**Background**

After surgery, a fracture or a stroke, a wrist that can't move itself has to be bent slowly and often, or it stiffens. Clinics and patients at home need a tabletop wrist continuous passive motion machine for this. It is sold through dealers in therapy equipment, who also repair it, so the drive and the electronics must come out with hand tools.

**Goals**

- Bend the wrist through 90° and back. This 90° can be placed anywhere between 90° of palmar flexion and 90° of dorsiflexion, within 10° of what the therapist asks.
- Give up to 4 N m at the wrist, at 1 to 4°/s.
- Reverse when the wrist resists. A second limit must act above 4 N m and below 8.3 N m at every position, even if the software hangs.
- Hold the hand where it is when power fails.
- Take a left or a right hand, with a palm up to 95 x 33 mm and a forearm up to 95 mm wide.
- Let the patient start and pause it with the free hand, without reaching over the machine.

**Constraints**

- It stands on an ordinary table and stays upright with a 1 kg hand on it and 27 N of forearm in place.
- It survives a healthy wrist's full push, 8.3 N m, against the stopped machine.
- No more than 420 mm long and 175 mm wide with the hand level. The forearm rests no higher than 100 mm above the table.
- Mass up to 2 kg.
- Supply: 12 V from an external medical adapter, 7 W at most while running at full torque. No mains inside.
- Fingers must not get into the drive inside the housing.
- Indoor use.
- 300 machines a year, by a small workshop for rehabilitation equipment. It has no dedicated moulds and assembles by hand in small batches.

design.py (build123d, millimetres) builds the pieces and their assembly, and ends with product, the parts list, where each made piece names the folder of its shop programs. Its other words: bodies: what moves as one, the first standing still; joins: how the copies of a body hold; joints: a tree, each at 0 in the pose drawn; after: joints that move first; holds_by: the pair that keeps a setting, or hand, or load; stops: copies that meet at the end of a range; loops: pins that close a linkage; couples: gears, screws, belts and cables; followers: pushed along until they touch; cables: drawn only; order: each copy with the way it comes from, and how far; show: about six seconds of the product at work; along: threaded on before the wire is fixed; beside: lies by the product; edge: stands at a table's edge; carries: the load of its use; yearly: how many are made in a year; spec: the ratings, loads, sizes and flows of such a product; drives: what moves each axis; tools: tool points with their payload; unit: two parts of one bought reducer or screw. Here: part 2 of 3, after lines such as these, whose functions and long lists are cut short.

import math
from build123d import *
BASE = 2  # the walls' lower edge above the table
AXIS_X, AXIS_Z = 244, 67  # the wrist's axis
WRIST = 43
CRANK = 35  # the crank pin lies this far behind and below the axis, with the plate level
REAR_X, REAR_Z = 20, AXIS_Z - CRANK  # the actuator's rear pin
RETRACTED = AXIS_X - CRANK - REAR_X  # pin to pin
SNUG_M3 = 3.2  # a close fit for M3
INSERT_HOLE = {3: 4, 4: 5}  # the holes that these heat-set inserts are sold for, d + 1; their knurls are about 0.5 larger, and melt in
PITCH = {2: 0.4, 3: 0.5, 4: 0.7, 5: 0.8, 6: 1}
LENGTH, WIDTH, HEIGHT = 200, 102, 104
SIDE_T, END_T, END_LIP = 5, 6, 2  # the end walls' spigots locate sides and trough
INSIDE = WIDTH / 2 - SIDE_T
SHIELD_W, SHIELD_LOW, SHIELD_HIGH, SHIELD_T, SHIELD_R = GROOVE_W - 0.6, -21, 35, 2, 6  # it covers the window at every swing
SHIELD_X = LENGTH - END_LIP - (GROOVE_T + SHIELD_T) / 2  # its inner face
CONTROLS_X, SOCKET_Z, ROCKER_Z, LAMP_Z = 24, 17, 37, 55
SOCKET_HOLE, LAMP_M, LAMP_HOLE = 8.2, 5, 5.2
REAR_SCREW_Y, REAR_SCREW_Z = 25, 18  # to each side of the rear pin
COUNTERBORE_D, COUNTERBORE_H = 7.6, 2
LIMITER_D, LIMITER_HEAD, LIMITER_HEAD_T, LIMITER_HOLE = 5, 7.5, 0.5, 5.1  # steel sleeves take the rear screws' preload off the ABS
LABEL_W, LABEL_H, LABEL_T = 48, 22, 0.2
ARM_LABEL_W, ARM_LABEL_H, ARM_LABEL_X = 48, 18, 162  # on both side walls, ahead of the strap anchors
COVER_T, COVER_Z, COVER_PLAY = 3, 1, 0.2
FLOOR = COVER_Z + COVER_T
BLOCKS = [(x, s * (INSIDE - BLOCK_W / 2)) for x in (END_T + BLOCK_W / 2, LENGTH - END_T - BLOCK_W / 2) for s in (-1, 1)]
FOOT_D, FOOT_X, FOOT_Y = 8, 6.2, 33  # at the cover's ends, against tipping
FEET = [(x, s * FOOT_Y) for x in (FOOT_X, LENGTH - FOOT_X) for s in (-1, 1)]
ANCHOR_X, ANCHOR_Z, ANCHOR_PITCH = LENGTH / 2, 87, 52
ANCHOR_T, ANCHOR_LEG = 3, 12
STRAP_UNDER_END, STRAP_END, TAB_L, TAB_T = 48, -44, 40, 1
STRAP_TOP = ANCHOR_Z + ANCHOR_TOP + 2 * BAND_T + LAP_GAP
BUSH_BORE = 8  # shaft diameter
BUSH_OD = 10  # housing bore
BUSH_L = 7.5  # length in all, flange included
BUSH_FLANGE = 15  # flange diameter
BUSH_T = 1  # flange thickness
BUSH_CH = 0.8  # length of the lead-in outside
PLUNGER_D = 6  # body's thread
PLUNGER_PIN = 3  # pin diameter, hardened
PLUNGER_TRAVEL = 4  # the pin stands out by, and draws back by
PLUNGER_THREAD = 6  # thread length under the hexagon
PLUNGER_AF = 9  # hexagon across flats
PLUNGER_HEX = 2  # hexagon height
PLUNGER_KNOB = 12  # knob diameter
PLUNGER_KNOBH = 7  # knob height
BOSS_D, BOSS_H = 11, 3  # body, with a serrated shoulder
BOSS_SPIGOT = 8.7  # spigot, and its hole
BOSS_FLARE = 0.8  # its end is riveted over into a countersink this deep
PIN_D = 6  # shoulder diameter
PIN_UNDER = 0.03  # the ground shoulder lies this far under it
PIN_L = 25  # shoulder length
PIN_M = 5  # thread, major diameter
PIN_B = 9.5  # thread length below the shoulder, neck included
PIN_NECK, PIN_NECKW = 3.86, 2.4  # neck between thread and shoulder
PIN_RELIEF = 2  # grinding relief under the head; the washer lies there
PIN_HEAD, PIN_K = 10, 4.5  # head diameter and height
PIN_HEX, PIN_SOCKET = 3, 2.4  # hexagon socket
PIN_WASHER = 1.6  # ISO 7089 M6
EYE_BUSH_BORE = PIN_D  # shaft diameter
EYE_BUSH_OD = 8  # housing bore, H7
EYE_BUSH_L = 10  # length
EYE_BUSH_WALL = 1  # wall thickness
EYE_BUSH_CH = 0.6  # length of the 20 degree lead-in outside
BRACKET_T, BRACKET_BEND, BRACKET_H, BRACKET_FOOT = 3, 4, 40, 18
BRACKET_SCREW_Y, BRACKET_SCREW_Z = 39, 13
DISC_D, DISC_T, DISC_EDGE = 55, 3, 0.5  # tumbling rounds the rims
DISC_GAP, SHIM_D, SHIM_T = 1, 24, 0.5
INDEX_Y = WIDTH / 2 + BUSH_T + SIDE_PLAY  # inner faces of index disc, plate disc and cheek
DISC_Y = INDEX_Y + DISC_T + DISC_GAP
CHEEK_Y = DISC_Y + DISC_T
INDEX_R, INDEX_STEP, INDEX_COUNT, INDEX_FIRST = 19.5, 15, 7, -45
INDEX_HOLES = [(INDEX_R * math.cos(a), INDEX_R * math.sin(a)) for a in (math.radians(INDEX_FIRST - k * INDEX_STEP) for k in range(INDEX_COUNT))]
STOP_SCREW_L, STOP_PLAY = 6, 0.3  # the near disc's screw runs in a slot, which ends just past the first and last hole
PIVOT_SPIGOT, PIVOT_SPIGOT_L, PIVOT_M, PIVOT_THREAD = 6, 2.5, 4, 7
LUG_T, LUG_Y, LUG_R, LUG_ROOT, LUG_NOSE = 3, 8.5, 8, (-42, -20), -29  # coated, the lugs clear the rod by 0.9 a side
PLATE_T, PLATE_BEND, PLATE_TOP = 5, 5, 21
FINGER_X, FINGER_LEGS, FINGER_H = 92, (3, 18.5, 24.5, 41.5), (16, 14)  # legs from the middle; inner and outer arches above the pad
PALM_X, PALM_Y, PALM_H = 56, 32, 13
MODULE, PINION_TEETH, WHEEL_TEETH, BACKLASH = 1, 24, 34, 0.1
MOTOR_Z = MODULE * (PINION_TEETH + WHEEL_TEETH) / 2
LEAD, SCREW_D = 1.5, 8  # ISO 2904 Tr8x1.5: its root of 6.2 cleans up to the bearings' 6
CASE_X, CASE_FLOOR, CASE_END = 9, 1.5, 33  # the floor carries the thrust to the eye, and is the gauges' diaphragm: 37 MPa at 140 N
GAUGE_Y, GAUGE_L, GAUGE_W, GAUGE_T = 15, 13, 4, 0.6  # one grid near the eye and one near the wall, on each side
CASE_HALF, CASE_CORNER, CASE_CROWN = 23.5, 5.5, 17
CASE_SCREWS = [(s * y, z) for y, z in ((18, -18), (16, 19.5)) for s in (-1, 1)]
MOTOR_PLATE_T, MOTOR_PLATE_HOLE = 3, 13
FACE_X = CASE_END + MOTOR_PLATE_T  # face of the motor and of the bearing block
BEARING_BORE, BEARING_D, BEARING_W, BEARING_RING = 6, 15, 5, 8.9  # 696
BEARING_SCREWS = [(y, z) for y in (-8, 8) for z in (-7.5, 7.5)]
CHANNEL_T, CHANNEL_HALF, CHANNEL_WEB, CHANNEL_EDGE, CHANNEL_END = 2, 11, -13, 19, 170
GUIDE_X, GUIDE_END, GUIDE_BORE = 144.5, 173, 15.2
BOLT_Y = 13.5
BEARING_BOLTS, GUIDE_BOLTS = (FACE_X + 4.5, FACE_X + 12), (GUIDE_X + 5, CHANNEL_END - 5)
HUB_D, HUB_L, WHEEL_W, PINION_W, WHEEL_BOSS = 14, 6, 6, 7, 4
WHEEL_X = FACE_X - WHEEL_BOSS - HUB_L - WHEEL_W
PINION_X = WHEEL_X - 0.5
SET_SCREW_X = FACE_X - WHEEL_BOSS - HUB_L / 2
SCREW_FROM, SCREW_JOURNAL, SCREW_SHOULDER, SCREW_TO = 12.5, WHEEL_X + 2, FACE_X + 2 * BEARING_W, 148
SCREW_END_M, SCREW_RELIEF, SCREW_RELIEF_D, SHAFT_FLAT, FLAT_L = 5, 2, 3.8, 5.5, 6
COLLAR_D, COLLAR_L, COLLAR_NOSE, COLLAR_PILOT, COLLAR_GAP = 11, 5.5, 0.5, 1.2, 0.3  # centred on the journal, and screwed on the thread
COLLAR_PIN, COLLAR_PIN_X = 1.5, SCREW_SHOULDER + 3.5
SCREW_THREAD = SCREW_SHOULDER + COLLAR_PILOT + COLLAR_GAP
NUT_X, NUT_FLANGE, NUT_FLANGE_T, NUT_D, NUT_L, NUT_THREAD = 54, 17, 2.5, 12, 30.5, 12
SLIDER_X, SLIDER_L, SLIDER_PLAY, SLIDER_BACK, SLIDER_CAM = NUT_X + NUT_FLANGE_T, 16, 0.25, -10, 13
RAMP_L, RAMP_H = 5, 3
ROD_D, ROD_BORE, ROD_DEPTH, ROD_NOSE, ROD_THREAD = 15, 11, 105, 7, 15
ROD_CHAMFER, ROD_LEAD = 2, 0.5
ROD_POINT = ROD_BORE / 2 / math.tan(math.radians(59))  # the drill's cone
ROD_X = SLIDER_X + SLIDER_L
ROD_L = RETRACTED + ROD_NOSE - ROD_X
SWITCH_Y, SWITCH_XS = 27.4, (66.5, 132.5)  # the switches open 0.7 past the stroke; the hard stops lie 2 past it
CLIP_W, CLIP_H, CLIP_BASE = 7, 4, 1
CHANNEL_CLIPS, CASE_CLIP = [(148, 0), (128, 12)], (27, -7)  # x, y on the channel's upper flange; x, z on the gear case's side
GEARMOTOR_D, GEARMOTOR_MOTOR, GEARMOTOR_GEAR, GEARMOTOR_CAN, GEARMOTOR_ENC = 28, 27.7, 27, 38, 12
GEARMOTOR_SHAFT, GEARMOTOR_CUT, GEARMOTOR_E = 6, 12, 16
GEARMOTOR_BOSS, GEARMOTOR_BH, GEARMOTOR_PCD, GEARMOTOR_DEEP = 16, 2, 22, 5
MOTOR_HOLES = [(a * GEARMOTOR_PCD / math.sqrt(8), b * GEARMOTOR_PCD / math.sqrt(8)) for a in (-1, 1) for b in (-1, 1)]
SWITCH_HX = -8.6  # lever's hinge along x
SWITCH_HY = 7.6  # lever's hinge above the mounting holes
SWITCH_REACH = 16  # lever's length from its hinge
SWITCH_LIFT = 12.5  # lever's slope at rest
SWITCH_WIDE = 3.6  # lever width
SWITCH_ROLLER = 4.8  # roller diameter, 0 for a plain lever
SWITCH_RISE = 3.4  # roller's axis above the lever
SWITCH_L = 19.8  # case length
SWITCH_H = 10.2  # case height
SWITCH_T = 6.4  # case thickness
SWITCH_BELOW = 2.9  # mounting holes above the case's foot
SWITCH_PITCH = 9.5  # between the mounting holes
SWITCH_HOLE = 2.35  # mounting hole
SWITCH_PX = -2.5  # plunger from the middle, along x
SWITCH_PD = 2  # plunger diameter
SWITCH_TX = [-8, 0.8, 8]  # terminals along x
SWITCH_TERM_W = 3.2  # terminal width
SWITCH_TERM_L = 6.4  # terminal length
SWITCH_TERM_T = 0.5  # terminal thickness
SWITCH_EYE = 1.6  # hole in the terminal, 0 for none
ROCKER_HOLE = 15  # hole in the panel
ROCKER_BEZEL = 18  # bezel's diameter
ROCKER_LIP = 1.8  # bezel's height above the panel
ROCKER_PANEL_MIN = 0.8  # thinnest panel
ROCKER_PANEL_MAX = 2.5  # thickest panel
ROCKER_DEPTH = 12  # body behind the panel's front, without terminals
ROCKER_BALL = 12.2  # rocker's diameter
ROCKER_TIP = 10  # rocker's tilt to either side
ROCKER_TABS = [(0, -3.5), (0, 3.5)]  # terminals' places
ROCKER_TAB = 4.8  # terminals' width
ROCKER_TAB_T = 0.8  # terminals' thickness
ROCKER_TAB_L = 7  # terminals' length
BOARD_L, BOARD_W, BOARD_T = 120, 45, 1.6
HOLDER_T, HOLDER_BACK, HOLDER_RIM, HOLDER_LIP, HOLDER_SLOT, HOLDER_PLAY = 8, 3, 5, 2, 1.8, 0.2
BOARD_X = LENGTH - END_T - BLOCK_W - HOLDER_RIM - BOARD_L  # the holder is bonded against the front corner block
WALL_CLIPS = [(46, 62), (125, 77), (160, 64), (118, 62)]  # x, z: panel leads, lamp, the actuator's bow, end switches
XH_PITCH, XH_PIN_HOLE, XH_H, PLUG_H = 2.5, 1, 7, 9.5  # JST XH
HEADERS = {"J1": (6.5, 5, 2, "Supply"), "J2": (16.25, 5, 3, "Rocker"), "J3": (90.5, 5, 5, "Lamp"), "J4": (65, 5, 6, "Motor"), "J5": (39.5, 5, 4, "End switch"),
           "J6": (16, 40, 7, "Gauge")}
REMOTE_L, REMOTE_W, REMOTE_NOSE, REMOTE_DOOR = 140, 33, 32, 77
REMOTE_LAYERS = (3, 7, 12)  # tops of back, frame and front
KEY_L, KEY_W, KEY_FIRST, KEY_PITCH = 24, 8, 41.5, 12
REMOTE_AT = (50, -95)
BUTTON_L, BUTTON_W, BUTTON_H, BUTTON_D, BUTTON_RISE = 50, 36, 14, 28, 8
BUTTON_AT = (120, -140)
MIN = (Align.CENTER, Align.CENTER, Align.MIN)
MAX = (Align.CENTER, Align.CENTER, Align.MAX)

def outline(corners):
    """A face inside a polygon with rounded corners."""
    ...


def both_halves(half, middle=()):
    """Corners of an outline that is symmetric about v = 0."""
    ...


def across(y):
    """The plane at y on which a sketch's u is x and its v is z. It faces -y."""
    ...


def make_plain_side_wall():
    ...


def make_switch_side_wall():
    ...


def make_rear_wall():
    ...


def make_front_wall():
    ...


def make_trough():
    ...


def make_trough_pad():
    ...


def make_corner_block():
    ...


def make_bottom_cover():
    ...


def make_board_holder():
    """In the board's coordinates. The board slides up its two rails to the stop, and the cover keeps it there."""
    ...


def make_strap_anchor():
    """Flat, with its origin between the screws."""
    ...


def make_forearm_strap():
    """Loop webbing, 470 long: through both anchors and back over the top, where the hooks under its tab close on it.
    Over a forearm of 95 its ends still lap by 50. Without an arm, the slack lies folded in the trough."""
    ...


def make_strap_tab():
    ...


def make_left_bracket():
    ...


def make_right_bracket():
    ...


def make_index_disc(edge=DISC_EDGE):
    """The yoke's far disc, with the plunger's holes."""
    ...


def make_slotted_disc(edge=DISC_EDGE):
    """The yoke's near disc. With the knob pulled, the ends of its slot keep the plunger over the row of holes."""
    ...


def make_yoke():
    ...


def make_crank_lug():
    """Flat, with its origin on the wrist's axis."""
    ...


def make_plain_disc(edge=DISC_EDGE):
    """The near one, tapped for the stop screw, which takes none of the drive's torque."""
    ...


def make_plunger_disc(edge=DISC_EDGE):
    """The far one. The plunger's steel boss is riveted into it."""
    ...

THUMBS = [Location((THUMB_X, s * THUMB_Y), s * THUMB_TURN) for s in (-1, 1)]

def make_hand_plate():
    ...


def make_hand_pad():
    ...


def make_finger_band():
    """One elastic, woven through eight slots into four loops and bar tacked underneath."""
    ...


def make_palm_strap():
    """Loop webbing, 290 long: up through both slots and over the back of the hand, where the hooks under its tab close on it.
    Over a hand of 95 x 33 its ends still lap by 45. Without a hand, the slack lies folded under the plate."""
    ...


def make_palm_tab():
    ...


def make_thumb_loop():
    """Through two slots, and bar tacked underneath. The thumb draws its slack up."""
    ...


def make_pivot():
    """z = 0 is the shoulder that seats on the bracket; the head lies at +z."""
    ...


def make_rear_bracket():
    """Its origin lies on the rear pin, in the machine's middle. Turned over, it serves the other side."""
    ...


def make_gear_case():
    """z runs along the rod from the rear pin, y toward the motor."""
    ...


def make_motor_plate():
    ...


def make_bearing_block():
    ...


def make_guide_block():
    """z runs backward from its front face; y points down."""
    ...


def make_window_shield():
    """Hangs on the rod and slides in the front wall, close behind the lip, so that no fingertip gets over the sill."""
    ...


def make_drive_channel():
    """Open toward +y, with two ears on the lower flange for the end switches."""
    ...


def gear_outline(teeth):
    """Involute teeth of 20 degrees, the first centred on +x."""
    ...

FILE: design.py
def gear(teeth, width, start, boss):
    """Teeth from z = 0, then a hub with an M3 set screw on +x, then a boss."""
    with BuildPart() as wheel:
        with BuildSketch():
            add(gear_outline(teeth))
        extrude(amount=width)
        Cylinder(HUB_D / 2, width + HUB_L, align=MIN)
        Cylinder(BEARING_RING / 2, width + HUB_L + boss, align=MIN)
        Hole(GEARMOTOR_SHAFT / 2)
        with Locations(Location((0, 0, SET_SCREW_X - start), (0, 90, 0))):
            Cylinder(3 / 2, HUB_D / 2, align=MIN, mode=Mode.SUBTRACT)
    return wheel.part


def make_pinion():
    return gear(PINION_TEETH, PINION_W, PINION_X, 0)


def make_gear_wheel():
    return gear(WHEEL_TEETH, WHEEL_W, WHEEL_X, WHEEL_BOSS)


def make_lead_screw():
    """Along z, measured from the rear pin. Its rolled Tr8x1.5 thread is drawn plain"""
    end, journal, r, groove = SCREW_END_M / 2, (BEARING_BORE - 0.01) / 2, SCREW_D / 2, SCREW_RELIEF_D / 2
    with BuildPart() as screw:
        with BuildSketch(Plane.XZ):
            add(outline([(0, SCREW_FROM), (end - 0.6, SCREW_FROM), (end, SCREW_FROM + 0.6), (end, SCREW_JOURNAL - SCREW_RELIEF), (groove, SCREW_JOURNAL - SCREW_RELIEF),
                         (groove, SCREW_JOURNAL), (journal - 0.3, SCREW_JOURNAL), (journal, SCREW_JOURNAL + 0.3), (journal, SCREW_THREAD), (r, SCREW_THREAD),
                         (r, SCREW_TO - 1.2), (r - 1.2, SCREW_TO), (0, SCREW_TO)]))
        revolve(axis=Axis.Z)
        with Locations((SHAFT_FLAT - BEARING_BORE / 2, 0, SET_SCREW_X)):
            Box(2, SCREW_D, FLAT_L, align=(Align.MIN, Align.CENTER, Align.CENTER), mode=Mode.SUBTRACT)
        with Locations(Location((0, 0, COLLAR_PIN_X), (0, 90, 0))):
            Hole(COLLAR_PIN / 2)
    return screw.part


def make_thrust_collar():
    """Screwed on and pinned before its nose is faced, in one chucking with the journal. The nose meets the inner ring all round."""
    with BuildPart() as collar:
        Cylinder(BEARING_RING / 2 - 0.05, COLLAR_L, align=MIN)
        with Locations((0, 0, COLLAR_L)):
            Cylinder(COLLAR_D / 2, COLLAR_L - COLLAR_NOSE, align=MAX)
            Cylinder(SCREW_D / 2, COLLAR_L - COLLAR_PILOT, align=MAX, mode=Mode.SUBTRACT)
        Hole(BEARING_BORE / 2)
        with Locations(Location((0, 0, COLLAR_PIN_X - SCREW_SHOULDER), (0, 90, 0))):
            Hole(COLLAR_PIN / 2)
    return collar.part


def make_collar_pin():
    with BuildPart() as pin:
        Cylinder(COLLAR_PIN / 2, COLLAR_D - 1)
        chamfer(pin.edges().filter_by(GeomType.CIRCLE), 0.2)
    return pin.part


def make_lead_nut():
    with BuildPart() as nut:
        Cylinder(NUT_D / 2, NUT_L, align=MIN)
        chamfer(nut.edges().group_by(Axis.Z)[-1], 0.6)
        Cylinder(NUT_FLANGE / 2, NUT_FLANGE_T, align=MIN)
        Hole(SCREW_D / 2)
    return nut.part


def slider_outline():
    return outline([(0, SLIDER_BACK), (SLIDER_L, SLIDER_BACK), (SLIDER_L, SLIDER_CAM - RAMP_H), (SLIDER_L - RAMP_L, SLIDER_CAM), (RAMP_L, SLIDER_CAM), (0, SLIDER_CAM - RAMP_H)])


def make_slider():
    """Runs between the channel's flanges; its ramps work the end switches."""
    with BuildPart() as slider:
        with BuildSketch():
            add(slider_outline())
        extrude(amount=CHANNEL_HALF - SLIDER_PLAY, both=True)
        with Locations(Plane.YZ):
            Hole((NUT_D + 0.1) / 2)
        with Locations(Location((SLIDER_L / 2, 0, 0), (-90, 0, 0))):
            Cylinder(3 / 2, SLIDER_CAM, align=MIN, mode=Mode.SUBTRACT)
    return slider.part


def make_push_rod():
    """Drilled from behind for the lead screw. The nose is solid, and holds the eye's bush."""
    with BuildPart() as rod:
        Cylinder(ROD_D / 2, ROD_L, align=MIN)
        chamfer(rod.edges().group_by(Axis.Z)[-1], ROD_CHAMFER)
        chamfer(rod.edges().group_by(Axis.Z)[0], ROD_LEAD)
        Cylinder(ROD_BORE / 2, ROD_DEPTH, align=MIN, mode=Mode.SUBTRACT)
        with Locations((0, 0, ROD_DEPTH)):
            Cone(ROD_BORE / 2, 0, ROD_POINT, align=MIN, mode=Mode.SUBTRACT)
        Cylinder(NUT_D / 2, ROD_THREAD, align=MIN, mode=Mode.SUBTRACT)
        with Locations(Location((0, 0, ROD_L - ROD_NOSE), (0, 90, 0))):
            Hole(EYE_BUSH_OD / 2)
    return rod.part


def header_pins(ways):
    return [(k - (ways - 1) / 2) * XH_PITCH for k in range(ways)]


def make_control_board():
    with BuildPart() as board:
        with BuildSketch():
            Rectangle(BOARD_L, BOARD_W, align=Align.MIN)
            with Locations(*[(x + u, y) for x, y, ways, _ in HEADERS.values() for u in header_pins(ways)]):
                Circle(XH_PIN_HOLE / 2, mode=Mode.SUBTRACT)
        extrude(amount=BOARD_T)
    return board.part


# ================================================================ Bought parts
def hex_socket(flats, top, depth):
    with BuildPart() as key:
        with BuildSketch(Plane.XY.offset(top)):
            RegularPolygon(flats / 2, 6, major_radius=False)
        extrude(amount=-depth)
    return key.part


def make_cap_screw(d, length):
    head, key = {2: (3.8, 1.5), 3: (5.5, 2.5)}[d]
    with BuildPart() as screw:
        Cylinder(head / 2, d, align=MIN)
        chamfer(screw.edges().group_by(Axis.Z)[-1], d / 10)
        Cylinder(d / 2, length, align=MAX)
        add(hex_socket(key, d, 0.55 * d), mode=Mode.SUBTRACT)
    return screw.part


def domed_screw(d, length, head, rim, high, crown):
    with BuildPart() as screw:
        with BuildSketch(Plane.XZ):
            with BuildLine():
                Polyline((crown / 2, high), (0, high), (0, -length), (d / 2, -length), (d / 2, 0), (head / 2, 0), (head / 2, rim))
                RadiusArc((head / 2, rim), (crown / 2, high), -0.55 * head)
            make_face()
        revolve(axis=Axis.Z)
    return screw.part


def make_button_screw(d, length):
    head, key = {3: (5.7, 2), 4: (7.6, 2.5)}[d]
    with BuildPart() as screw:
        add(domed_screw(d, length, head, 0.08 * d, 0.55 * d, 1.25 * key))
        add(hex_socket(key, 0.55 * d, 0.35 * d), mode=Mode.SUBTRACT)
    return screw.part


def make_pan_screw(d, length):
    head, high = {4: (8, 3.1)}[d]
    with BuildPart() as screw:
        add(domed_screw(d, length, head, 0.45 * high, high, 0.6 * head))
        with Locations((0, 0, high)), PolarLocations(0, 2, angular_range=180):
            Box(0.55 * head, d / 4, high, mode=Mode.SUBTRACT)  # cross recess
    return screw.part


def make_countersunk_screw(length):
    with BuildPart() as screw:
        Cone(3 / 2, 6.72 / 2, 1.86, align=MAX)
        Cylinder(3 / 2, length, align=MAX)
        add(hex_socket(2, 0, 1.1), mode=Mode.SUBTRACT)
    return screw.part


def make_set_screw(d, length):
    with BuildPart() as screw:
        Cylinder(d / 2, length, align=MAX)
        chamfer(screw.edges().group_by(Axis.Z)[0], 0.11 * d)
        add(hex_socket(d / 2, 0, 0.4 * length), mode=Mode.SUBTRACT)
    return screw.part


def make_hex_nut(d, flats, high, collar=0):
    with BuildPart() as nut:
        with BuildSketch():
            RegularPolygon(flats / 2, 6, major_radius=False)
        extrude(amount=high)
        if collar:
            Cylinder(0.47 * flats, high + collar, align=MIN)
        Hole(d / 2)
    return nut.part


def make_ring(bore, outside, high, align=MIN):
    """Washers, inserts and bearing rings."""
    with BuildPart() as ring:
        Cylinder(outside / 2, high, align=align)
        Hole(bore / 2)
    return ring.part


def make_insert(d, length):
    """Drawn to its hole: the knurl, which lies melted into the ABS round it, is left off"""
    return make_ring(d, INSERT_HOLE[d], length, MAX)


def make_limiter():
    """Its head bears on the ABS at z = 0, and its tube reaches through the wall to the bracket."""
    with BuildPart() as limiter:
        Cylinder(LIMITER_HEAD / 2, LIMITER_HEAD_T, align=MIN)
        Cylinder(LIMITER_D / 2, END_T - COUNTERBORE_H, align=MAX)
        Hole(SNUG_M3 / 2)
    return limiter.part


def make_rating_plate():
    with BuildPart() as plate:
        with BuildSketch():
            RectangleRounded(LABEL_W, LABEL_H, 3)
        extrude(amount=LABEL_T)
    return plate.part


def make_arm_label():
    """It says that the forearm is strapped in first and freed last."""
    with BuildPart() as label:
        with BuildSketch():
            RectangleRounded(ARM_LABEL_W, ARM_LABEL_H, 3)
        extrude(amount=LABEL_T)
    return label.part


def make_shoulder_screw():
    """z = 0 is the shoulder's end, on which the lock nut seats; the head lies at +z."""
    with BuildPart() as screw:
        with Locations((0, 0, PIN_L)):
            Cylinder(PIN_HEAD / 2, PIN_K, align=MIN)
            chamfer(screw.edges().group_by(Axis.Z)[-1], 0.04 * PIN_HEAD)
            Cylinder(0.47 * PIN_D, PIN_RELIEF, align=MAX)
        add(hex_socket(PIN_HEX, PIN_L + PIN_K, PIN_SOCKET), mode=Mode.SUBTRACT)
        Cylinder((PIN_D - PIN_UNDER) / 2, PIN_L - PIN_RELIEF, align=MIN)
        chamfer(screw.edges().group_by(Axis.Z)[0], 0.03 * PIN_D)
        Cylinder(PIN_NECK / 2, PIN_NECKW, align=MAX)
        with Locations((0, 0, -PIN_NECKW)):
            Cylinder(PIN_M / 2, PIN_B - PIN_NECKW, align=MAX)
        chamfer(screw.edges().group_by(Axis.Z)[0], 0.6 * PITCH[PIN_M])
    return screw.part


def make_eye_bush_bush():
    lead = EYE_BUSH_CH * math.tan(math.radians(20))
    with BuildPart() as bush:
        Cylinder(EYE_BUSH_OD / 2, EYE_BUSH_L, align=(Align.CENTER, Align.CENTER, Align.MIN))
        chamfer(bush.edges().filter_by(GeomType.CIRCLE), EYE_BUSH_CH, lead, reference=bush.faces().filter_by(GeomType.CYLINDER)[0])
        Cylinder(EYE_BUSH_BORE / 2, 3 * EYE_BUSH_L, mode=Mode.SUBTRACT)
        chamfer(bush.edges().filter_by(GeomType.CIRCLE).filter_by(lambda e: abs(e.radius - EYE_BUSH_BORE / 2) < 0.01), 0.2 * EYE_BUSH_WALL)
        with Locations((0, -EYE_BUSH_OD / 2, 0)):
            Box(0.1 + 0.008 * EYE_BUSH_OD, EYE_BUSH_OD, 3 * EYE_BUSH_L, mode=Mode.SUBTRACT)  # the joint
    return bush.part


def make_bush_bush():
    with BuildPart() as bush:
        with Locations((0, 0, BUSH_T - BUSH_L)):
            Cylinder(BUSH_OD / 2, BUSH_L, align=(Align.CENTER, Align.CENTER, Align.MIN))
        chamfer(bush.edges().filter_by(GeomType.CIRCLE).sort_by(Axis.Z)[0], BUSH_CH, BUSH_CH * math.tan(math.radians(30)), reference=bush.faces().filter_by(GeomType.CYLINDER)[0])
        Cylinder(BUSH_FLANGE / 2, BUSH_T, align=(Align.CENTER, Align.CENTER, Align.MIN))
        Cylinder(BUSH_BORE / 2, 3 * BUSH_L, mode=Mode.SUBTRACT)
        rims = bush.edges().filter_by(GeomType.CIRCLE)
        chamfer(rims.group_by(Axis.Z)[-1].sort_by(SortBy.RADIUS)[0], 0.3 * BUSH_T)
        fillet(rims.group_by(Axis.Z)[-1].sort_by(SortBy.RADIUS)[-1], 0.2 * BUSH_T)
    return bush.part


def make_foot():
    with BuildPart() as foot:
        Cone(0.84 * FOOT_D / 2, FOOT_D / 2, BASE + COVER_Z, align=MAX)
    return foot.part


def make_plunger_boss():
    """As riveted. z = 0 is the shoulder that bites into the disc."""
    with BuildPart() as boss:
        Cylinder(BOSS_D / 2, BOSS_H, align=MIN)
        chamfer(boss.edges().group_by(Axis.Z)[-1], 0.5)
        Cylinder(BOSS_SPIGOT / 2, DISC_T, align=MAX)
        with Locations((0, 0, -DISC_T)):
            Cone(BOSS_SPIGOT / 2 + BOSS_FLARE, BOSS_SPIGOT / 2, BOSS_FLARE, align=MIN)
        Hole(PLUNGER_D / 2)
    return boss.part


def make_plunger_body():
    with BuildPart() as body:
        Cylinder(PLUNGER_D / 2, PLUNGER_THREAD, align=MAX)
        chamfer(body.edges().group_by(Axis.Z)[0], 0.4 * PITCH[PLUNGER_D])
        with BuildSketch():
            RegularPolygon(PLUNGER_AF / 2, 6, major_radius=False)
        extrude(amount=PLUNGER_HEX)
        Hole(PLUNGER_PIN / 2 + 0.03)
    return body.part


def make_plunger_knob():
    """Knob and pin, which the unit's spring holds in."""
    low, r = PLUNGER_HEX + 0.3, PLUNGER_KNOB / 2  # the knob's underside
    with BuildPart() as plunger:
        with Locations((0, 0, low)):
            Cylinder(PLUNGER_PIN / 2, PLUNGER_THREAD + PLUNGER_TRAVEL + low, align=MAX)
        chamfer(plunger.edges().group_by(Axis.Z)[0], 0.1 * PLUNGER_PIN)
        with BuildSketch(Plane.XZ):
            with BuildLine():
                neck = Spline((0.62 * r, low), (0.94 * r, low + 0.55 * PLUNGER_KNOBH), tangents=((-0.1, 1), (1, 0.9)))
                rim = ThreePointArc(neck @ 1, (r, low + 0.65 * PLUNGER_KNOBH), (0.93 * r, low + 0.76 * PLUNGER_KNOBH))
                crown = Spline(rim @ 1, (0, low + PLUNGER_KNOBH), tangents=((-0.6, 0.5), (-1, 0)))
                Polyline(crown @ 1, (0, low), neck @ 0)
            make_face()
        revolve(axis=Axis.Z)
    return plunger.part


def make_cable_clip():
    """Self-adhesive. The leads run through it along y."""
    with BuildPart() as clip:
        Box(CLIP_W + 5, CLIP_W + 5, CLIP_BASE, align=MIN)
        with BuildSketch(Plane.XZ):
            with Locations((0, CLIP_H / 2 + CLIP_BASE)):
                RectangleRounded(CLIP_W + 2, CLIP_H + 2, 1.5)
                RectangleRounded(CLIP_W, CLIP_H, 0.5, mode=Mode.SUBTRACT)
        extrude(amount=2, both=True)
    return clip.part


def make_thrust_gauge():
    """The foil, under its coat of silicone."""
    with BuildPart() as gauge:
        with BuildSketch():
            RectangleRounded(GAUGE_L, GAUGE_W, 1)
        extrude(amount=GAUGE_T)
    return gauge.part


def make_gearmotor_gearbox():
    with BuildPart() as box:
        Cylinder(GEARMOTOR_D / 2, GEARMOTOR_GEAR, align=MAX)
        chamfer(box.edges().filter_by(GeomType.CIRCLE), 0.4)
        Cylinder(GEARMOTOR_BOSS / 2, GEARMOTOR_BH, align=MIN)
        with Locations(*MOTOR_HOLES):
            Cylinder(3 / 2, 2 * GEARMOTOR_DEEP, mode=Mode.SUBTRACT)
        Cylinder(GEARMOTOR_SHAFT / 2 + 0.1, 2 * GEARMOTOR_DEEP, mode=Mode.SUBTRACT)
    return box.part


def make_gearmotor_motor():
    with BuildPart() as motor:
        with Locations((0, 0, -GEARMOTOR_GEAR)):
            Cylinder(GEARMOTOR_MOTOR / 2, GEARMOTOR_CAN, align=MAX)
        fillet(motor.edges().group_by(Axis.Z)[0], 0.8)
    return motor.part


def make_gearmotor_encoder():
    """The Hall counter under its cap, with the six-way plug of motor and encoder."""
    with BuildPart() as encoder:
        with Locations((0, 0, -GEARMOTOR_GEAR - GEARMOTOR_CAN)):
            Cylinder(GEARMOTOR_MOTOR * 0.45, GEARMOTOR_ENC, align=MAX)
            with Locations((0, 0, -GEARMOTOR_ENC)):
                Box(15, 5, 5, align=MAX)
    return encoder.part


def make_gearmotor_shaft():
    with BuildPart() as shaft:
        with Locations((0, 0, GEARMOTOR_E)):
            Cylinder((GEARMOTOR_SHAFT - 0.01) / 2, GEARMOTOR_E + GEARMOTOR_DEEP, align=MAX)
        chamfer(shaft.edges().group_by(Axis.Z)[-1], 0.4)
        with Locations((SHAFT_FLAT, 0, GEARMOTOR_E)):
            Box(GEARMOTOR_SHAFT, GEARMOTOR_SHAFT, GEARMOTOR_CUT, align=MAX, mode=Mode.SUBTRACT)
    return shaft.part


def make_switch_case():
    top = SWITCH_H - SWITCH_BELOW
    with BuildPart() as case:
        with Locations((0, top - SWITCH_H / 2, SWITCH_T / 2)):
            Box(SWITCH_L, SWITCH_H, SWITCH_T)
        chamfer(case.edges().filter_by(Axis.Z), 0.4)
        with Locations((-SWITCH_PITCH / 2, 0, SWITCH_T / 2), (SWITCH_PITCH / 2, 0, SWITCH_T / 2)):
            Cylinder(SWITCH_HOLE / 2, SWITCH_T, mode=Mode.SUBTRACT)
        with Locations((SWITCH_PX, top - 1.4, SWITCH_T / 2)):
            Box(SWITCH_PD + 0.9, 2.8, SWITCH_PD + 0.1, mode=Mode.SUBTRACT)  # the plunger's guide
        with Locations((SWITCH_HX, SWITCH_HY, SWITCH_T / 2)):
            Cylinder(0.65, SWITCH_WIDE + 0.2, mode=Mode.SUBTRACT)  # groove for the lever's hinge
        with BuildSketch(Plane.XY.offset(SWITCH_T - 1.2)):
            with Locations((0, top - SWITCH_H / 2)):
                Rectangle(SWITCH_L, SWITCH_H)
                Rectangle(SWITCH_L - 0.4, SWITCH_H - 0.4, mode=Mode.SUBTRACT)
        extrude(amount=0.15, mode=Mode.SUBTRACT)  # joint of case and cover
    return case.part


def make_switch_lever():
    under = (SWITCH_PX - SWITCH_HX) * math.tan(math.radians(SWITCH_LIFT)) + SWITCH_HY  # the lever's height over the plunger
    foot = SWITCH_H - SWITCH_BELOW - 1
    with BuildPart() as lever:
        with Locations(Location((SWITCH_HX, SWITCH_HY, SWITCH_T / 2), (0, 0, SWITCH_LIFT))):
            Cylinder(0.6, SWITCH_WIDE)  # rolled end, the hinge
            with Locations((SWITCH_REACH / 2, 0, 0)):
                Box(SWITCH_REACH, 0.3, SWITCH_WIDE)
            if SWITCH_ROLLER:
                with Locations((SWITCH_REACH, SWITCH_RISE / 2 + 0.3, SWITCH_WIDE / 2 - 0.15), (SWITCH_REACH, SWITCH_RISE / 2 + 0.3, 0.15 - SWITCH_WIDE / 2)):
                    Box(2, SWITCH_RISE + 0.9, 0.3)  # ears
                with Locations((SWITCH_REACH, SWITCH_RISE, 0)):
                    Cylinder(SWITCH_ROLLER / 2, SWITCH_WIDE - 0.6)
                    Cylinder(0.6, SWITCH_WIDE + 0.4)
        with Locations(Location((SWITCH_PX, (under - 0.1 + foot) / 2, SWITCH_T / 2), (90, 0, 0))):
            Cylinder(SWITCH_PD / 2, under - 0.1 - foot)  # the plunger, which follows the lever
    return lever.part


def make_switch_terminals():
    with BuildPart() as tabs:
        with Locations(*[(x, -SWITCH_BELOW - SWITCH_TERM_L / 2, SWITCH_T / 2) for x in SWITCH_TX]):
            Box(SWITCH_TERM_T, SWITCH_TERM_L, SWITCH_TERM_W)
        if SWITCH_EYE:
            with Locations(*[Location((x, -SWITCH_BELOW - SWITCH_TERM_L + 2.2, SWITCH_T / 2), (0, 90, 0)) for x in SWITCH_TX]):
                Cylinder(SWITCH_EYE / 2, 2, mode=Mode.SUBTRACT)
    return tabs.part


def make_rocker_body():
    r, down = ROCKER_HOLE / 2 - 0.15, (Align.CENTER, Align.CENTER, Align.MAX)
    with BuildPart() as body:
        Cylinder(ROCKER_BEZEL / 2, ROCKER_LIP, align=(Align.CENTER, Align.CENTER, Align.MIN))
        fillet(body.edges().group_by(Axis.Z)[-1], ROCKER_LIP / 2)
        Cylinder(r, ROCKER_DEPTH, align=down)
        with BuildSketch(Plane.XZ):
            for s in (-1, 1):
                with BuildLine():
                    Polyline((s * (r - 1), -ROCKER_PANEL_MIN), (s * (r + 0.15), -ROCKER_PANEL_MIN), (s * (r + 0.9), -ROCKER_PANEL_MAX - 0.4), (s * (r - 0.2), -ROCKER_DEPTH + 1), (s * (r - 1), -ROCKER_DEPTH + 1), close=True)
                make_face()
        extrude(amount=2.5, both=True)  # sprung wings: their slope grips the hole's back edge at any panel thickness
        Sphere(ROCKER_BALL / 2 + 0.2, mode=Mode.SUBTRACT)  # the seat that the rocker tips in
        with Locations(*[(x, y, 0.5 - ROCKER_DEPTH) for x, y in ROCKER_TABS]):
            Box(ROCKER_TAB, ROCKER_TAB_T, ROCKER_TAB_L + 0.5, align=down)
        with Locations(*[Location((x, y, 3 - ROCKER_DEPTH - ROCKER_TAB_L), (90, 0, 0)) for x, y in ROCKER_TABS]):
            Cylinder(ROCKER_TAB / 6, 2, mode=Mode.SUBTRACT)
    return body.part


def make_rocker_rocker():
    r, up = ROCKER_BALL / 2, ROCKER_LIP - 0.2
    with BuildPart() as rocker:
        with Locations(Location((0, 0, 0), (ROCKER_TIP, 0, 0))):
            Sphere(r)  # a ball cut to a rocker, so that it tips in its seat without a gap
            with Locations((0, 0, -r / 2)):
                Box(2 * r, 2 * r, r, align=(Align.CENTER, Align.CENTER, Align.MAX), mode=Mode.SUBTRACT)
            for side, align in ((1, Align.MIN), (-1, Align.MAX)):
                with Locations(Location((0, 0, up), (side * ROCKER_TIP, 0, 0))):
                    Box(3 * r, 3 * r, 2 * r, align=(Align.CENTER, align, Align.MIN), mode=Mode.SUBTRACT)
            with Locations(Location((0, 0, up), (ROCKER_TIP, 0, 0))):
                with Locations((0, r / 2, 0)):
                    Box(r / 12, r / 3, 0.4, mode=Mode.SUBTRACT)  # I
            with Locations(Location((0, 0, up), (-ROCKER_TIP, 0, 0))):
                with Locations((0, -r / 2, 0)):
                    Torus(r / 6, r / 24, mode=Mode.SUBTRACT)  # O
    return rocker.part


def make_socket():
    """Barrel socket 5.5 x 2.1 with an M8 thread."""
    with BuildPart() as socket:
        Cylinder(10 / 2, 2, align=MIN)
        chamfer(socket.edges().group_by(Axis.Z)[-1], 0.5)
        Cylinder(8 / 2, 8, align=MAX)
        Cylinder(6.5 / 2, 9, align=MAX)
        with Locations((0, 0, 2)):
            Cylinder(5.7 / 2, 9.5, align=MAX, mode=Mode.SUBTRACT)
        Cylinder(2 / 2, 8, align=MAX)
        with Locations((0, -2.5, -9), (0, 2.5, -9)):
            Box(2.5, 0.5, 4, align=MAX)
    return socket.part


def make_lamp_bezel():
    with BuildPart() as bezel:
        Cone(6.5 / 2, 5 / 2, 1.5, align=MIN)
        Cylinder(LAMP_M / 2, 8, align=MAX)
        Hole(3 / 2)
    return bezel.part


def make_lamp():
    with BuildPart() as lamp:
        with Locations((0, 0, 3)):
            Cylinder(3 / 2, 11, align=MAX)
        fillet(lamp.edges().group_by(Axis.Z)[-1], 1.4)
        with Locations((0, -1.1, -8), (0, 1.1, -8)):
            Box(0.5, 0.5, 5, align=MAX)
    return lamp.part


def make_header(ways):
    """JST XH, upright. The slot in its wall keys the plug."""
    long = (ways - 1) * XH_PITCH
    with BuildPart() as header:
        Box(long + 4.9, 5.75, XH_H, align=MIN)
        with Locations((0, 0, 2)):
            Box(long + 3.4, 4.2, XH_H, align=MIN, mode=Mode.SUBTRACT)
            with Locations((0, 2)):
                Box(1.5, 3, XH_H, align=MIN, mode=Mode.SUBTRACT)
        with Locations(*[(u, 0) for u in header_pins(ways)]):
            Box(0.64, 0.64, 3.4, align=MAX)
    return header.part


def make_plug(ways):
    with BuildPart() as plug:
        with Locations((0, 0, 2)):
            Box((ways - 1) * XH_PITCH + 3.4, 4.24, PLUG_H - 2, align=MIN)  # a friction fit
            with Locations((0, 2)):
                Box(1.3, 1.6, PLUG_H - 2, align=MIN)
    return plug.part


def remote_slab(low, high, start=0, end=REMOTE_L, edge=None):
    """A layer of the remote's case; its nose lies at x = 0."""
    with BuildPart() as slab:
        with BuildSketch(Plane.XY.offset(low)):
            add(outline(both_halves([(0, REMOTE_W / 2, 5), (REMOTE_L, REMOTE_W / 2, 14)])))
        extrude(amount=high - low)
        if edge:
            fillet(slab.edges().group_by(Axis.Z)[edge[0]], edge[1])
        with Locations((start, 0)):
            Box(end - start, 2 * REMOTE_W, 4 * high, align=(Align.MIN, Align.CENTER, Align.CENTER), mode=Mode.INTERSECT)
    return slab.part


def make_remote_back():
    return remote_slab(0, REMOTE_LAYERS[0], end=REMOTE_DOOR, edge=(0, 2))


def make_remote_door():
    return remote_slab(0, REMOTE_LAYERS[0], start=REMOTE_DOOR + 0.3, edge=(0, 2))


def make_remote_frame():
    with BuildPart() as frame:
        add(remote_slab(*REMOTE_LAYERS[:2]))
        add(remote_slab(*REMOTE_LAYERS[1:], end=REMOTE_NOSE, edge=(-1, 3)))
    return frame.part


KEYS = [(KEY_FIRST + k * KEY_PITCH, 0, REMOTE_LAYERS[2] - 2) for k in range(4)]

def make_remote_front():
    with BuildPart() as front:
        add(remote_slab(*REMOTE_LAYERS[1:], start=REMOTE_NOSE, edge=(-1, 3)))
        with BuildSketch(*[Plane(at) for at in KEYS]):
            SlotOverall(KEY_L + 0.6, KEY_W + 0.6, rotation=90)
        extrude(amount=2, mode=Mode.SUBTRACT)
    return front.part


def make_remote_key():
    with BuildPart() as key:
        with BuildSketch():
            SlotOverall(KEY_L, KEY_W, rotation=90)
        extrude(amount=2.4)
        fillet(key.edges().group_by(Axis.Z)[-1], 0.4)
    return key.part


def make_stop_button():
    """Its lead is not drawn, nor is the adapter."""
    with BuildPart() as button:
        with BuildSketch():
            RectangleRounded(BUTTON_L, BUTTON_W, 8)
        extrude(amount=BUTTON_H)
        Cylinder(BUTTON_D / 2, BUTTON_H + BUTTON_RISE, align=MIN)
        fillet(button.edges().group_by(Axis.Z)[-1], 2)
    return button.part


# ================================================================ Places
def facing(x, y, z, way, x_dir=None):
    """The place at x, y, z whose own z points along way."""
    return Plane((x, y, z), x_dir=x_dir or ((0, 1, 0) if way[0] else (1, 0, 0)), z_dir=way).location


def point(place, x=0, y=0, z=0):
    return [round(v, 4) for v in (place * Pos(x, y, z)).position]


def heading(place, x, y, z):
    return [round(v, 6) for v in (place * Pos(x, y, z)).position - place.position]


X, Y, Z = (1, 0, 0), (0, 1, 0), (0, 0, 1)
NX, NY, NZ = (-1, 0, 0), (0, -1, 0), (0, 0, -1)
CASE = Pos(0, 0, BASE)
HINGE = CASE * Pos(AXIS_X, 0, AXIS_Z)
HAND = HINGE * Rot(0, -WRIST, 0)
REAR = CASE * Pos(REAR_X, 0, REAR_Z)
REACH = (HAND * Pos(-CRANK, 0, -CRANK)).position - REAR.position
SWING = math.degrees(math.atan2(-REACH.Z, REACH.X))
OUT = REACH.length - RETRACTED
DRIVE = REAR * Rot(0, SWING, 0)
ROD = DRIVE * Pos(OUT, 0, 0)
SCREW = DRIVE * facing(0, 0, 0, X, Y)
MOTOR = DRIVE * facing(FACE_X, 0, MOTOR_Z, NX, Y)
PINION = DRIVE * facing(PINION_X, 0, MOTOR_Z, X, Y)
BOARD = CASE * facing(BOARD_X, HOLDER_BACK - INSIDE, FLOOR + BOARD_W, Y)
SHIELD_Z = REAR_Z - (SHIELD_X + SHIELD_T / 2 - REAR_X) * math.tan(math.radians(SWING))
SHIELD = CASE * facing(SHIELD_X, 0, SHIELD_Z, X)
GAUGES = [DRIVE * facing(CASE_X, s * GAUGE_Y, 0, NX) for s in (-1, 1)]
# In every clip the leads run along x.
CLIPS = [*[DRIVE * facing(x, y, CHANNEL_HALF + CHANNEL_T, Z, NY) for x, y in CHANNEL_CLIPS], DRIVE * facing(CASE_CLIP[0], -CASE_HALF, CASE_CLIP[1], NY, NZ),
         *[CASE * facing(x, -INSIDE, z, Y, Z) for x, z in WALL_CLIPS]]
SWITCHES = [DRIVE * Pos(x, SWITCH_Y, SWITCH_T / 2 - CHANNEL_HALF) * turn * Pos(0, 0, -SWITCH_T / 2) for x, turn in zip(SWITCH_XS, (Rot(0, 0, 180), Rot(180, 0, 0)))]
SWITCH_SCREWS = [(x + s * SWITCH_PITCH / 2, SWITCH_Y) for x in SWITCH_XS for s in (-1, 1)]
SOCKET, ROCKER, LAMP = (CASE * facing(CONTROLS_X, -WIDTH / 2, z, NY) for z in (SOCKET_Z, ROCKER_Z, LAMP_Z))
CLEVISES = [HAND * Pos(-CRANK, 0, -CRANK), REAR]
STOP_SCREW, BOSS = (HAND * facing(INDEX_HOLES[0][0], s * CHEEK_Y, INDEX_HOLES[0][1], (0, s, 0)) for s in (-1, 1))
KNOB = BOSS * Pos(0, 0, BOSS_H)
PLUGS = {name: BOARD * Pos(x, y, BOARD_T) for name, (x, y, *_) in HEADERS.items()}
REMOTE = Pos(*REMOTE_AT, 0)
SIDES = (-1, 1)
ANCHOR_SCREWS = [(ANCHOR_X + u * ANCHOR_PITCH / 2, s) for s in SIDES for u in SIDES]
BRACKET_SCREWS = [(s * BRACKET_SCREW_Y, AXIS_Z + u * BRACKET_SCREW_Z) for s in SIDES for u in SIDES]
REAR_SCREWS = [(s * REAR_SCREW_Y, REAR_Z + u * REAR_SCREW_Z) for s in SIDES for u in SIDES]

if __name__ == "__main__":
    anchor, block, lug, clip, gauge = make_strap_anchor(), make_corner_block(), make_crank_lug(), make_cable_clip(), make_thrust_gauge()
    thumb, pivot, bush, rear_bracket, key, foot = make_thumb_loop(), make_pivot(), make_bush_bush(), make_rear_bracket(), make_remote_key(), make_foot()
    cap_screw, pin_bolt, pin_nut, set_screw = make_cap_screw(3, 8), make_shoulder_screw(), make_hex_nut(PIN_M, 8, 4.7, 1.5), make_set_screw(3, 4)
    button_screw, eye_bush = make_button_screw(3, 8), make_eye_bush_bush()
    switch_case, switch_lever, switch_terminals = make_switch_case(), make_switch_lever(), make_switch_terminals()
    assembly = Compound(children=[
        CASE * make_rear_wall(),  # Rear wall-1
        CASE * Pos(LENGTH, 0, 0) * Rot(0, 0, 180) * make_front_wall(),  # Front wall-1
        CASE * make_switch_side_wall(),  # Switch side wall-1
        CASE * make_plain_side_wall(),  # Plain side wall-1
        CASE * facing(0, 0, REAR_Z, NX) * make_rating_plate(),  # Rating plate-1
        CASE * make_trough(),  # Trough-1
        CASE * make_trough_pad(),  # Trough pad-1
        *[CASE * Pos(x, y, FLOOR) * block for x, y in BLOCKS],  # Corner block
        *[CASE * facing(x, y, FLOOR, NZ) * make_insert(3, 5) for x, y in BLOCKS],  # Cover insert
        CASE * Pos(0, 0, COVER_Z) * make_bottom_cover(),  # Bottom cover-1
        *[CASE * facing(x, y, COVER_Z, NZ) * make_countersunk_screw(10) for x, y in BLOCKS],  # Cover screw
        *[CASE * Pos(x, y, COVER_Z) * foot for x, y in FEET],  # Foot
        *[CASE * facing(x, s * WIDTH / 2, ANCHOR_Z, (0, s, 0)) * make_insert(4, SIDE_T) for x, s in ANCHOR_SCREWS],  # Anchor insert
        *[CASE * facing(ANCHOR_X, s * WIDTH / 2, ANCHOR_Z, (0, s, 0), (-s, 0, 0)) * anchor for s in SIDES],  # Strap anchor
        *[CASE * facing(x, s * (WIDTH / 2 + ANCHOR_T), ANCHOR_Z, (0, s, 0)) * make_pan_screw(4, 8) for x, s in ANCHOR_SCREWS],  # Anchor screw
        *[CASE * facing(ARM_LABEL_X, s * WIDTH / 2, ANCHOR_Z, (0, s, 0), (-s, 0, 0)) * make_arm_label() for s in SIDES],  # Arm label
        CASE * Pos(ANCHOR_X, 0, 0) * make_forearm_strap(),  # Forearm strap-1
        CASE * Pos(ANCHOR_X, STRAP_END + TAB_L / 2, STRAP_TOP) * make_strap_tab(),  # Strap tab-1
        ROCKER * make_rocker_body(),  # Power switch body-1
        ROCKER * Rot(0, 0, 180) * make_rocker_rocker(),  # Power switch rocker-1
        SOCKET * make_socket(),  # Power socket-1
        CASE * facing(CONTROLS_X, -INSIDE, SOCKET_Z, Y) * make_hex_nut(8, 10, 2),  # Socket nut-1
        LAMP * make_lamp_bezel(),  # Lamp bezel-1
        LAMP * make_lamp(),  # Lamp-1
        CASE * facing(CONTROLS_X, -INSIDE, LAMP_Z, Y) * make_hex_nut(LAMP_M, 7, 2),  # Lamp nut-1
        *[CASE * facing(LENGTH, y, z, X) * make_insert(4, END_T) for y, z in BRACKET_SCREWS],  # Bracket insert
        HINGE * make_right_bracket(),  # Right bracket-1
        HINGE * make_left_bracket(),  # Left bracket-1
        *[CASE * facing(LENGTH + BRACKET_T, y, z, X) * make_pan_screw(4, 8) for y, z in BRACKET_SCREWS],  # Bracket screw
        *[HINGE * facing(0, s * WIDTH / 2, 0, (0, s, 0)) * pivot for s in SIDES],  # Pivot
        *[HINGE * facing(0, s * (WIDTH / 2 - BRACKET_T), 0, (0, -s, 0)) * make_ring(4.3, 12, 1) for s in SIDES],  # Pivot washer
        *[HINGE * facing(0, s * (WIDTH / 2 - BRACKET_T - 1), 0, (0, -s, 0)) * make_button_screw(PIVOT_M, 6) for s in SIDES],  # Pivot screw
        HAND * make_yoke(),  # Yoke-1
        HAND * across(-INDEX_Y).location * make_slotted_disc(),  # Slotted disc-1
        HAND * across(INDEX_Y + DISC_T).location * make_index_disc(),  # Index disc-1
        *[HAND * across(y).location * lug for y in (-LUG_Y, LUG_Y + LUG_T)],  # Crank lug
        *[HAND * facing(0, s * INDEX_Y, 0, (0, -s, 0)) * bush for s in SIDES],  # Pivot bush
        *[HAND * facing(0, s * (INDEX_Y + DISC_T), 0, (0, s, 0)) * make_ring(BUSH_OD + 0.2, SHIM_D, SHIM_T) for s in SIDES],  # Disc shim
        *[place * facing(0, -LUG_Y - LUG_T, 0, NY) * make_ring(6.4, 12, PIN_WASHER) for place in CLEVISES],  # Clevis washer
        *[place * facing(0, PIN_L - PIN_WASHER - LUG_Y - LUG_T, 0, NY) * pin_bolt for place in CLEVISES],  # Clevis bolt
        *[place * facing(0, PIN_L - PIN_WASHER - LUG_Y - LUG_T, 0, Y) * pin_nut for place in CLEVISES],  # Clevis nut
        *[place * facing(0, -EYE_BUSH_L / 2, 0, Y) * eye_bush for place in (ROD * Pos(RETRACTED, 0, 0), DRIVE)],  # Eye bush
        HAND * make_hand_plate(),  # Hand plate-1
        HAND * across(-DISC_Y).location * make_plain_disc(),  # Plain disc-1
        HAND * across(CHEEK_Y).location * make_plunger_disc(),  # Plunger disc-1
        BOSS * make_plunger_boss(),  # Plunger boss-1
        HAND * Pos(0, 0, PLATE_TOP) * make_hand_pad(),  # Hand pad-1
        HAND * Pos(FINGER_X, 0, 0) * make_finger_band(),  # Finger band-1
        HAND * Pos(PALM_X, 0, 0) * make_palm_strap(),  # Palm strap-1
        HAND * Pos(PALM_X, 0, 0) * make_palm_tab(),  # Palm tab-1
        *[HAND * place * thumb for place in THUMBS],  # Thumb loop
        KNOB * make_plunger_body(),  # Index plunger-1
        KNOB * make_plunger_knob(),  # Index knob-1
        STOP_SCREW * make_set_screw(PLUNGER_D, STOP_SCREW_L),  # Stop screw-1
        *[REAR * Rot(turn, 0, 0) * rear_bracket for turn in (180, 0)],  # Rear bracket
        *[CASE * facing(COUNTERBORE_H, y, z, NX) * make_limiter() for y, z in REAR_SCREWS],  # Compression limiter
        *[CASE * facing(COUNTERBORE_H - LIMITER_HEAD_T, y, z, NX) * button_screw for y, z in REAR_SCREWS],  # Rear screw
        SCREW * make_gear_case(),  # Gear case-1
        *[place * gauge for place in GAUGES],  # Thrust gauge
        SCREW * Pos(0, 0, CASE_END) * make_motor_plate(),  # Motor plate-1
        *[SCREW * Pos(u, v, FACE_X) * cap_screw for u, v in CASE_SCREWS],  # Case screw
        SCREW * Pos(0, 0, FACE_X) * make_bearing_block(),  # Bearing block-1
        *[SCREW * facing(u, v, CASE_END, NZ) * cap_screw for u, v in BEARING_SCREWS],  # Block screw
        *[SCREW * Pos(0, 0, FACE_X + k * BEARING_W) * make_ring(BEARING_RING + 0.2, BEARING_D, BEARING_W) for k in (0, 1)],  # Bearing outer ring
        *[SCREW * Pos(0, 0, FACE_X + k * BEARING_W) * make_ring(BEARING_BORE, BEARING_RING, BEARING_W) for k in (0, 1)],  # Bearing inner ring
        SCREW * make_lead_screw(),  # Lead screw-1
        SCREW * Pos(0, 0, SCREW_SHOULDER) * make_thrust_collar(),  # Thrust collar-1
        DRIVE * facing(COLLAR_PIN_X, 0, 0, Y) * make_collar_pin(),  # Collar pin-1
        SCREW * Pos(0, 0, WHEEL_X) * make_gear_wheel(),  # Gear wheel-1
        SCREW * facing(SHAFT_FLAT - BEARING_BORE / 2 + 4, 0, SET_SCREW_X, X) * set_screw,  # Set screw-1
        SCREW * facing(0, 0, WHEEL_X, NZ) * pin_nut,  # Lock nut-1
        MOTOR * make_gearmotor_gearbox(),  # Motor gearbox-1
        MOTOR * make_gearmotor_motor(),  # Motor-1
        MOTOR * make_gearmotor_encoder(),  # Motor encoder-1
        MOTOR * make_gearmotor_shaft(),  # Motor shaft-1
        *[MOTOR * Pos(u, v, MOTOR_PLATE_T) * make_cap_screw(3, 6) for u, v in MOTOR_HOLES],  # Motor screw
        PINION * make_pinion(),  # Pinion-1
        PINION * facing(SHAFT_FLAT - GEARMOTOR_SHAFT / 2 + 4, 0, SET_SCREW_X - PINION_X, X) * set_screw,  # Set screw-2
        DRIVE * make_drive_channel(),  # Drive channel-1
        DRIVE * facing(GUIDE_END, 0, 0, NX) * make_guide_block(),  # Guide block-1
        SHIELD * make_window_shield(),  # Window shield-1
        *[DRIVE * facing(x, BOLT_Y, -CHANNEL_HALF - CHANNEL_T, NZ) * make_button_screw(3, 30) for x in BEARING_BOLTS + GUIDE_BOLTS],  # Channel bolt
        *[DRIVE * Pos(x, BOLT_Y, CHANNEL_HALF + CHANNEL_T) * make_hex_nut(3, 5.5, 2.4) for x in BEARING_BOLTS + GUIDE_BOLTS],  # Channel nut
        *[place * clip for place in CLIPS],  # Cable clip
        ROD * facing(NUT_X, 0, 0, X) * make_lead_nut(),  # Lead nut-1
        ROD * Pos(SLIDER_X, 0, 0) * make_slider(),  # Slider-1
        ROD * facing(SLIDER_X + SLIDER_L / 2, NUT_D / 2 + 6, 0, Y) * make_set_screw(3, 6),  # Slider screw-1
        ROD * facing(ROD_X, 0, 0, X) * make_push_rod(),  # Push rod-1
        *[place * switch_case for place in SWITCHES],  # End switch case
        *[place * switch_lever for place in SWITCHES],  # End switch lever
        *[place * switch_terminals for place in SWITCHES],  # End switch terminals
        *[DRIVE * Pos(x, y, SWITCH_T - CHANNEL_HALF) * make_cap_screw(2, 12) for x, y in SWITCH_SCREWS],  # Switch screw
        *[DRIVE * facing(x, y, -CHANNEL_HALF - CHANNEL_T, NZ) * make_hex_nut(2, 4, 1.6) for x, y in SWITCH_SCREWS],  # Switch nut
        BOARD * make_control_board(),  # Control board-1
        BOARD * make_board_holder(),  # Board holder-1
        PLUGS["J1"] * make_header(HEADERS["J1"][2]),  # Supply header-1
        PLUGS["J1"] * make_plug(HEADERS["J1"][2]),  # Supply plug-1
        PLUGS["J2"] * make_header(HEADERS["J2"][2]),  # Rocker header-1
        PLUGS["J2"] * make_plug(HEADERS["J2"][2]),  # Rocker plug-1
        PLUGS["J3"] * make_header(HEADERS["J3"][2]),  # Lamp header-1
        PLUGS["J3"] * make_plug(HEADERS["J3"][2]),  # Lamp plug-1
        PLUGS["J4"] * make_header(HEADERS["J4"][2]),  # Motor header-1
        PLUGS["J4"] * make_plug(HEADERS["J4"][2]),  # Motor plug-1
        PLUGS["J5"] * make_header(HEADERS["J5"][2]),  # End switch header-1
        PLUGS["J5"] * make_plug(HEADERS["J5"][2]),  # End switch plug-1
        PLUGS["J6"] * make_header(HEADERS["J6"][2]),  # Gauge header-1
        PLUGS["J6"] * make_plug(HEADERS["J6"][2]),  # Gauge plug-1
        REMOTE * make_remote_back(),  # Remote back-1
        REMOTE * make_remote_door(),  # Remote battery door-1
        REMOTE * make_remote_frame(),  # Remote frame-1
        REMOTE * make_remote_front(),  # Remote front-1
        *[REMOTE * Pos(*at) * key for at in KEYS],  # Remote key
        Pos(*BUTTON_AT, 0) * make_stop_button(),  # Stop button-1
    ])


# ================================================================ Product
def made(name, material, finish, **more):
    return {name: {"folder": name.lower().replace(" ", "_"), "material": material, "finish": finish, **more}}


def bought(name, sold_as, finish=None, **more):
    return {name: {"bought": sold_as, **({"finish": finish} if finish else {}), **more}}


def thread(male, d, start, end, pitch=None):
    return {"male": male, "d": d, "pitch": pitch or PITCH[d], "from": list(start), "to": list(end)}


def copies(name, *numbers):
    return [f"{name}-{n}" for n in numbers]


def four(name):
    return copies(name, 1, 2, 3, 4)


def put(names, way=None, travel=None, place=None, **more):
    step = {"put": [names] if isinstance(names, str) else names, **more}
    return {**step, "from": heading(place or CASE, *way), "travel": travel} if way else step


def on(body, place, at, way):
    """A point of a cable, with the way it runs there."""
    return [body, point(place, *at), heading(place, *way)]


def in_clip(k, across_it, above, way=1):
    """A lead's place in a clip's opening, from its middle."""
    return on("actuator" if k < ACTUATOR_CLIPS else "frame", CLIPS[k], (across_it, 0, CLIP_BASE + CLIP_H / 2 + above), (0, way, 0))


def into_plug(name, pin, d):
    """Down in front of the board, and round a bend of three diameters into the plug."""
    u, bend = 0 if pin is None else header_pins(HEADERS[name][2])[pin], 3.3 * d
    return [on("frame", PLUGS[name], (u, -bend, PLUG_H + bend), Y), on("frame", PLUGS[name], (u, 0, PLUG_H), NZ)]


def panel_lead(place, v, depth, row, pole, name, pin):
    """From a terminal behind the side wall, through the wall's clips, to its plug. Rows 0 to 2 are socket, rocker and lamp."""
    lane, layer = (row - 1) * LANE, (pole - 0.5) * LANE
    start = on("frame", place, (0, v, -depth), (1, 0.5 * (row == 1), 0))
    rise = [on("frame", CASE, (CONTROLS_X + 12 - 2 * layer, layer - 42, z), Z) for z in (28, 50)] * (row == 0)
    along = [in_clip(LAMP_CLIP, layer, 0), on("frame", CASE, (140 + layer, -36, 75), (1, 1, -0.5))] * (row == 2)
    through = [start, *rise, in_clip(PANEL_CLIP, lane, layer), *along, *into_plug(name, pin, WIRE)]
    return {"d": WIRE, "finish": "black plastic" if pole else "red plastic", "through": through}


def bow(lane, layer):
    """From the channel's front clip to the wall's: the one length of a lead that flexes with the swing."""
    return [in_clip(FRONT_CLIP, lane, layer), on("frame", CASE, (185 + 0.7 * (layer - lane), -20, 52 + 0.7 * (layer + lane)), (0, -1, 0.6)), in_clip(BOW_CLIP, lane, -layer, -1)]


def switch_lead(k, pole):
    """From COM or NC of an end switch, through the clips on the channel, over the bow and along the wall to J5."""
    terminal, pin = (SWITCH_TX[0], SWITCH_TX[2])[pole if k else 1 - pole], 2 * (1 - k) + pole
    lane, layer = (k - 0.5) * LANE, (pole - 0.5) * LANE
    start = on("actuator", SWITCHES[k], (terminal, -SWITCH_BELOW - SWITCH_TERM_L + 1, SWITCH_T / 2 + SWITCH_TERM_W / 2 * (-1 if k else 1)), NZ if k else Z)
    over = on("actuator", DRIVE, (SWITCH_XS[k] + (2 if k else 24), 24 + layer, 22 + layer), (0, -1, 0) if k else (1, -0.3, 0))
    along = [] if k else [in_clip(REAR_CLIP, layer, 0)]
    through = [start, over, *along, *bow(lane - 1.7, layer), in_clip(SWITCH_CLIP, lane, -layer, -1), *into_plug("J5", pin, WIRE)]
    return {"d": WIRE, "finish": ("yellow plastic", "blue plastic")[k], "through": through}


def motor_cable():
    start = on("actuator", MOTOR, (0, 0, -GEARMOTOR_GEAR - GEARMOTOR_CAN - GEARMOTOR_ENC - 5), NZ)
    through = [start, *bow(1.7, 0), on("frame", CASE, (136, -31, 67), (-1, 1, 0)), *into_plug("J4", None, MOTOR_CABLE)]
    return {"d": MOTOR_CABLE, "finish": "grey plastic", "through": through}


def gauge_cable(k):
    """Bedded in silicone along the gear case's floor, then round its corner, through its clip and to J6."""
    x, z, lane = CASE_X - GAUGE_CABLE / 2 - 0.1, (0, -13)[k], (k - 0.5) * 2.6
    start = on("actuator", DRIVE, (x, (2 * k - 1) * (GAUGE_Y + GAUGE_L / 2), -k), (NY, NZ)[k])
    under = [on("actuator", DRIVE, (x, y, z), NY) for y in (GAUGE_Y - 5, 1 - CASE_HALF)] * k
    corner = on("actuator", DRIVE, (x + 6.5, -CASE_HALF - 5.5, z + 2 * k - 1), (1, 0, 0.3 * (2 * k - 1)))
    through = [start, *under, corner, in_clip(GAUGE_CLIP, lane, 0), *into_plug("J6", 5 - 4 * k, GAUGE_CABLE)]
    return {"d": GAUGE_CABLE, "finish": "white plastic", "through": through}


WHITE, COATED, BLUE, WEBBING, ELASTIC = "#f2f4f7 plastic", "#f2f4f7 paint", "#0a94e8 plastic", "#17171b plastic", "#34343b plastic"
SHEET, BAR, STEEL, ACETAL = "aluminium 5052-H32", "aluminium 6061-T6", "mild steel S235", "acetal (POM)"
YOKE_STEEL = "structural steel S355"  # S355MC, the grade for tight bends
GEARMOTOR = "planetary gear motor 28 mm, 12 V, 220 rpm, 0.2 N m, 0.7 A, Hall encoder"
SCREW_SET = "lead screw Tr8x1.5, rolled steel, end machined for 6 mm bearings, with its pinned thrust collar and its bronze nut, threaded mount M12x1"
END_SWITCH = "subminiature microswitch with lever, roller, 20 x 10, 5 A, solder"
POWER_SWITCH = "round rocker switch, hole 15, on-off, 3 A 250 V"
INDICATOR = "panel indicator lamp, LED 3 mm, green, 2 V 10 mA, in a bezel M5x0.5"
HANDSET = "radio remote control 433 MHz, four rocking keys, with its cell"
PLUNGER = "miniature index plunger M6, thread 6 long, hardened pin 3, travel 4, knob 12, spring 4 to 10 N"
WIRE, LANE, MOTOR_CABLE, GAUGE_CABLE = 1.4, 1.6, 3.2, 1.6  # 0.34 mm2, and the distance between such leads; six cores; three cores and a screen
FRONT_CLIP, REAR_CLIP, GAUGE_CLIP, PANEL_CLIP, LAMP_CLIP, BOW_CLIP, SWITCH_CLIP = range(len(CLIPS))
ACTUATOR_CLIPS = PANEL_CLIP
CLIP_SEATS = ["Drive channel-1"] * len(CHANNEL_CLIPS) + ["Gear case-1"] + ["Switch side wall-1"] * len(WALL_CLIPS)
STOP_PAST = round(math.degrees(STOP_PLAY / INDEX_R), 1)  # the stop screw meets the ends of its slot this far past the holes

MOTOR_RPM = 220
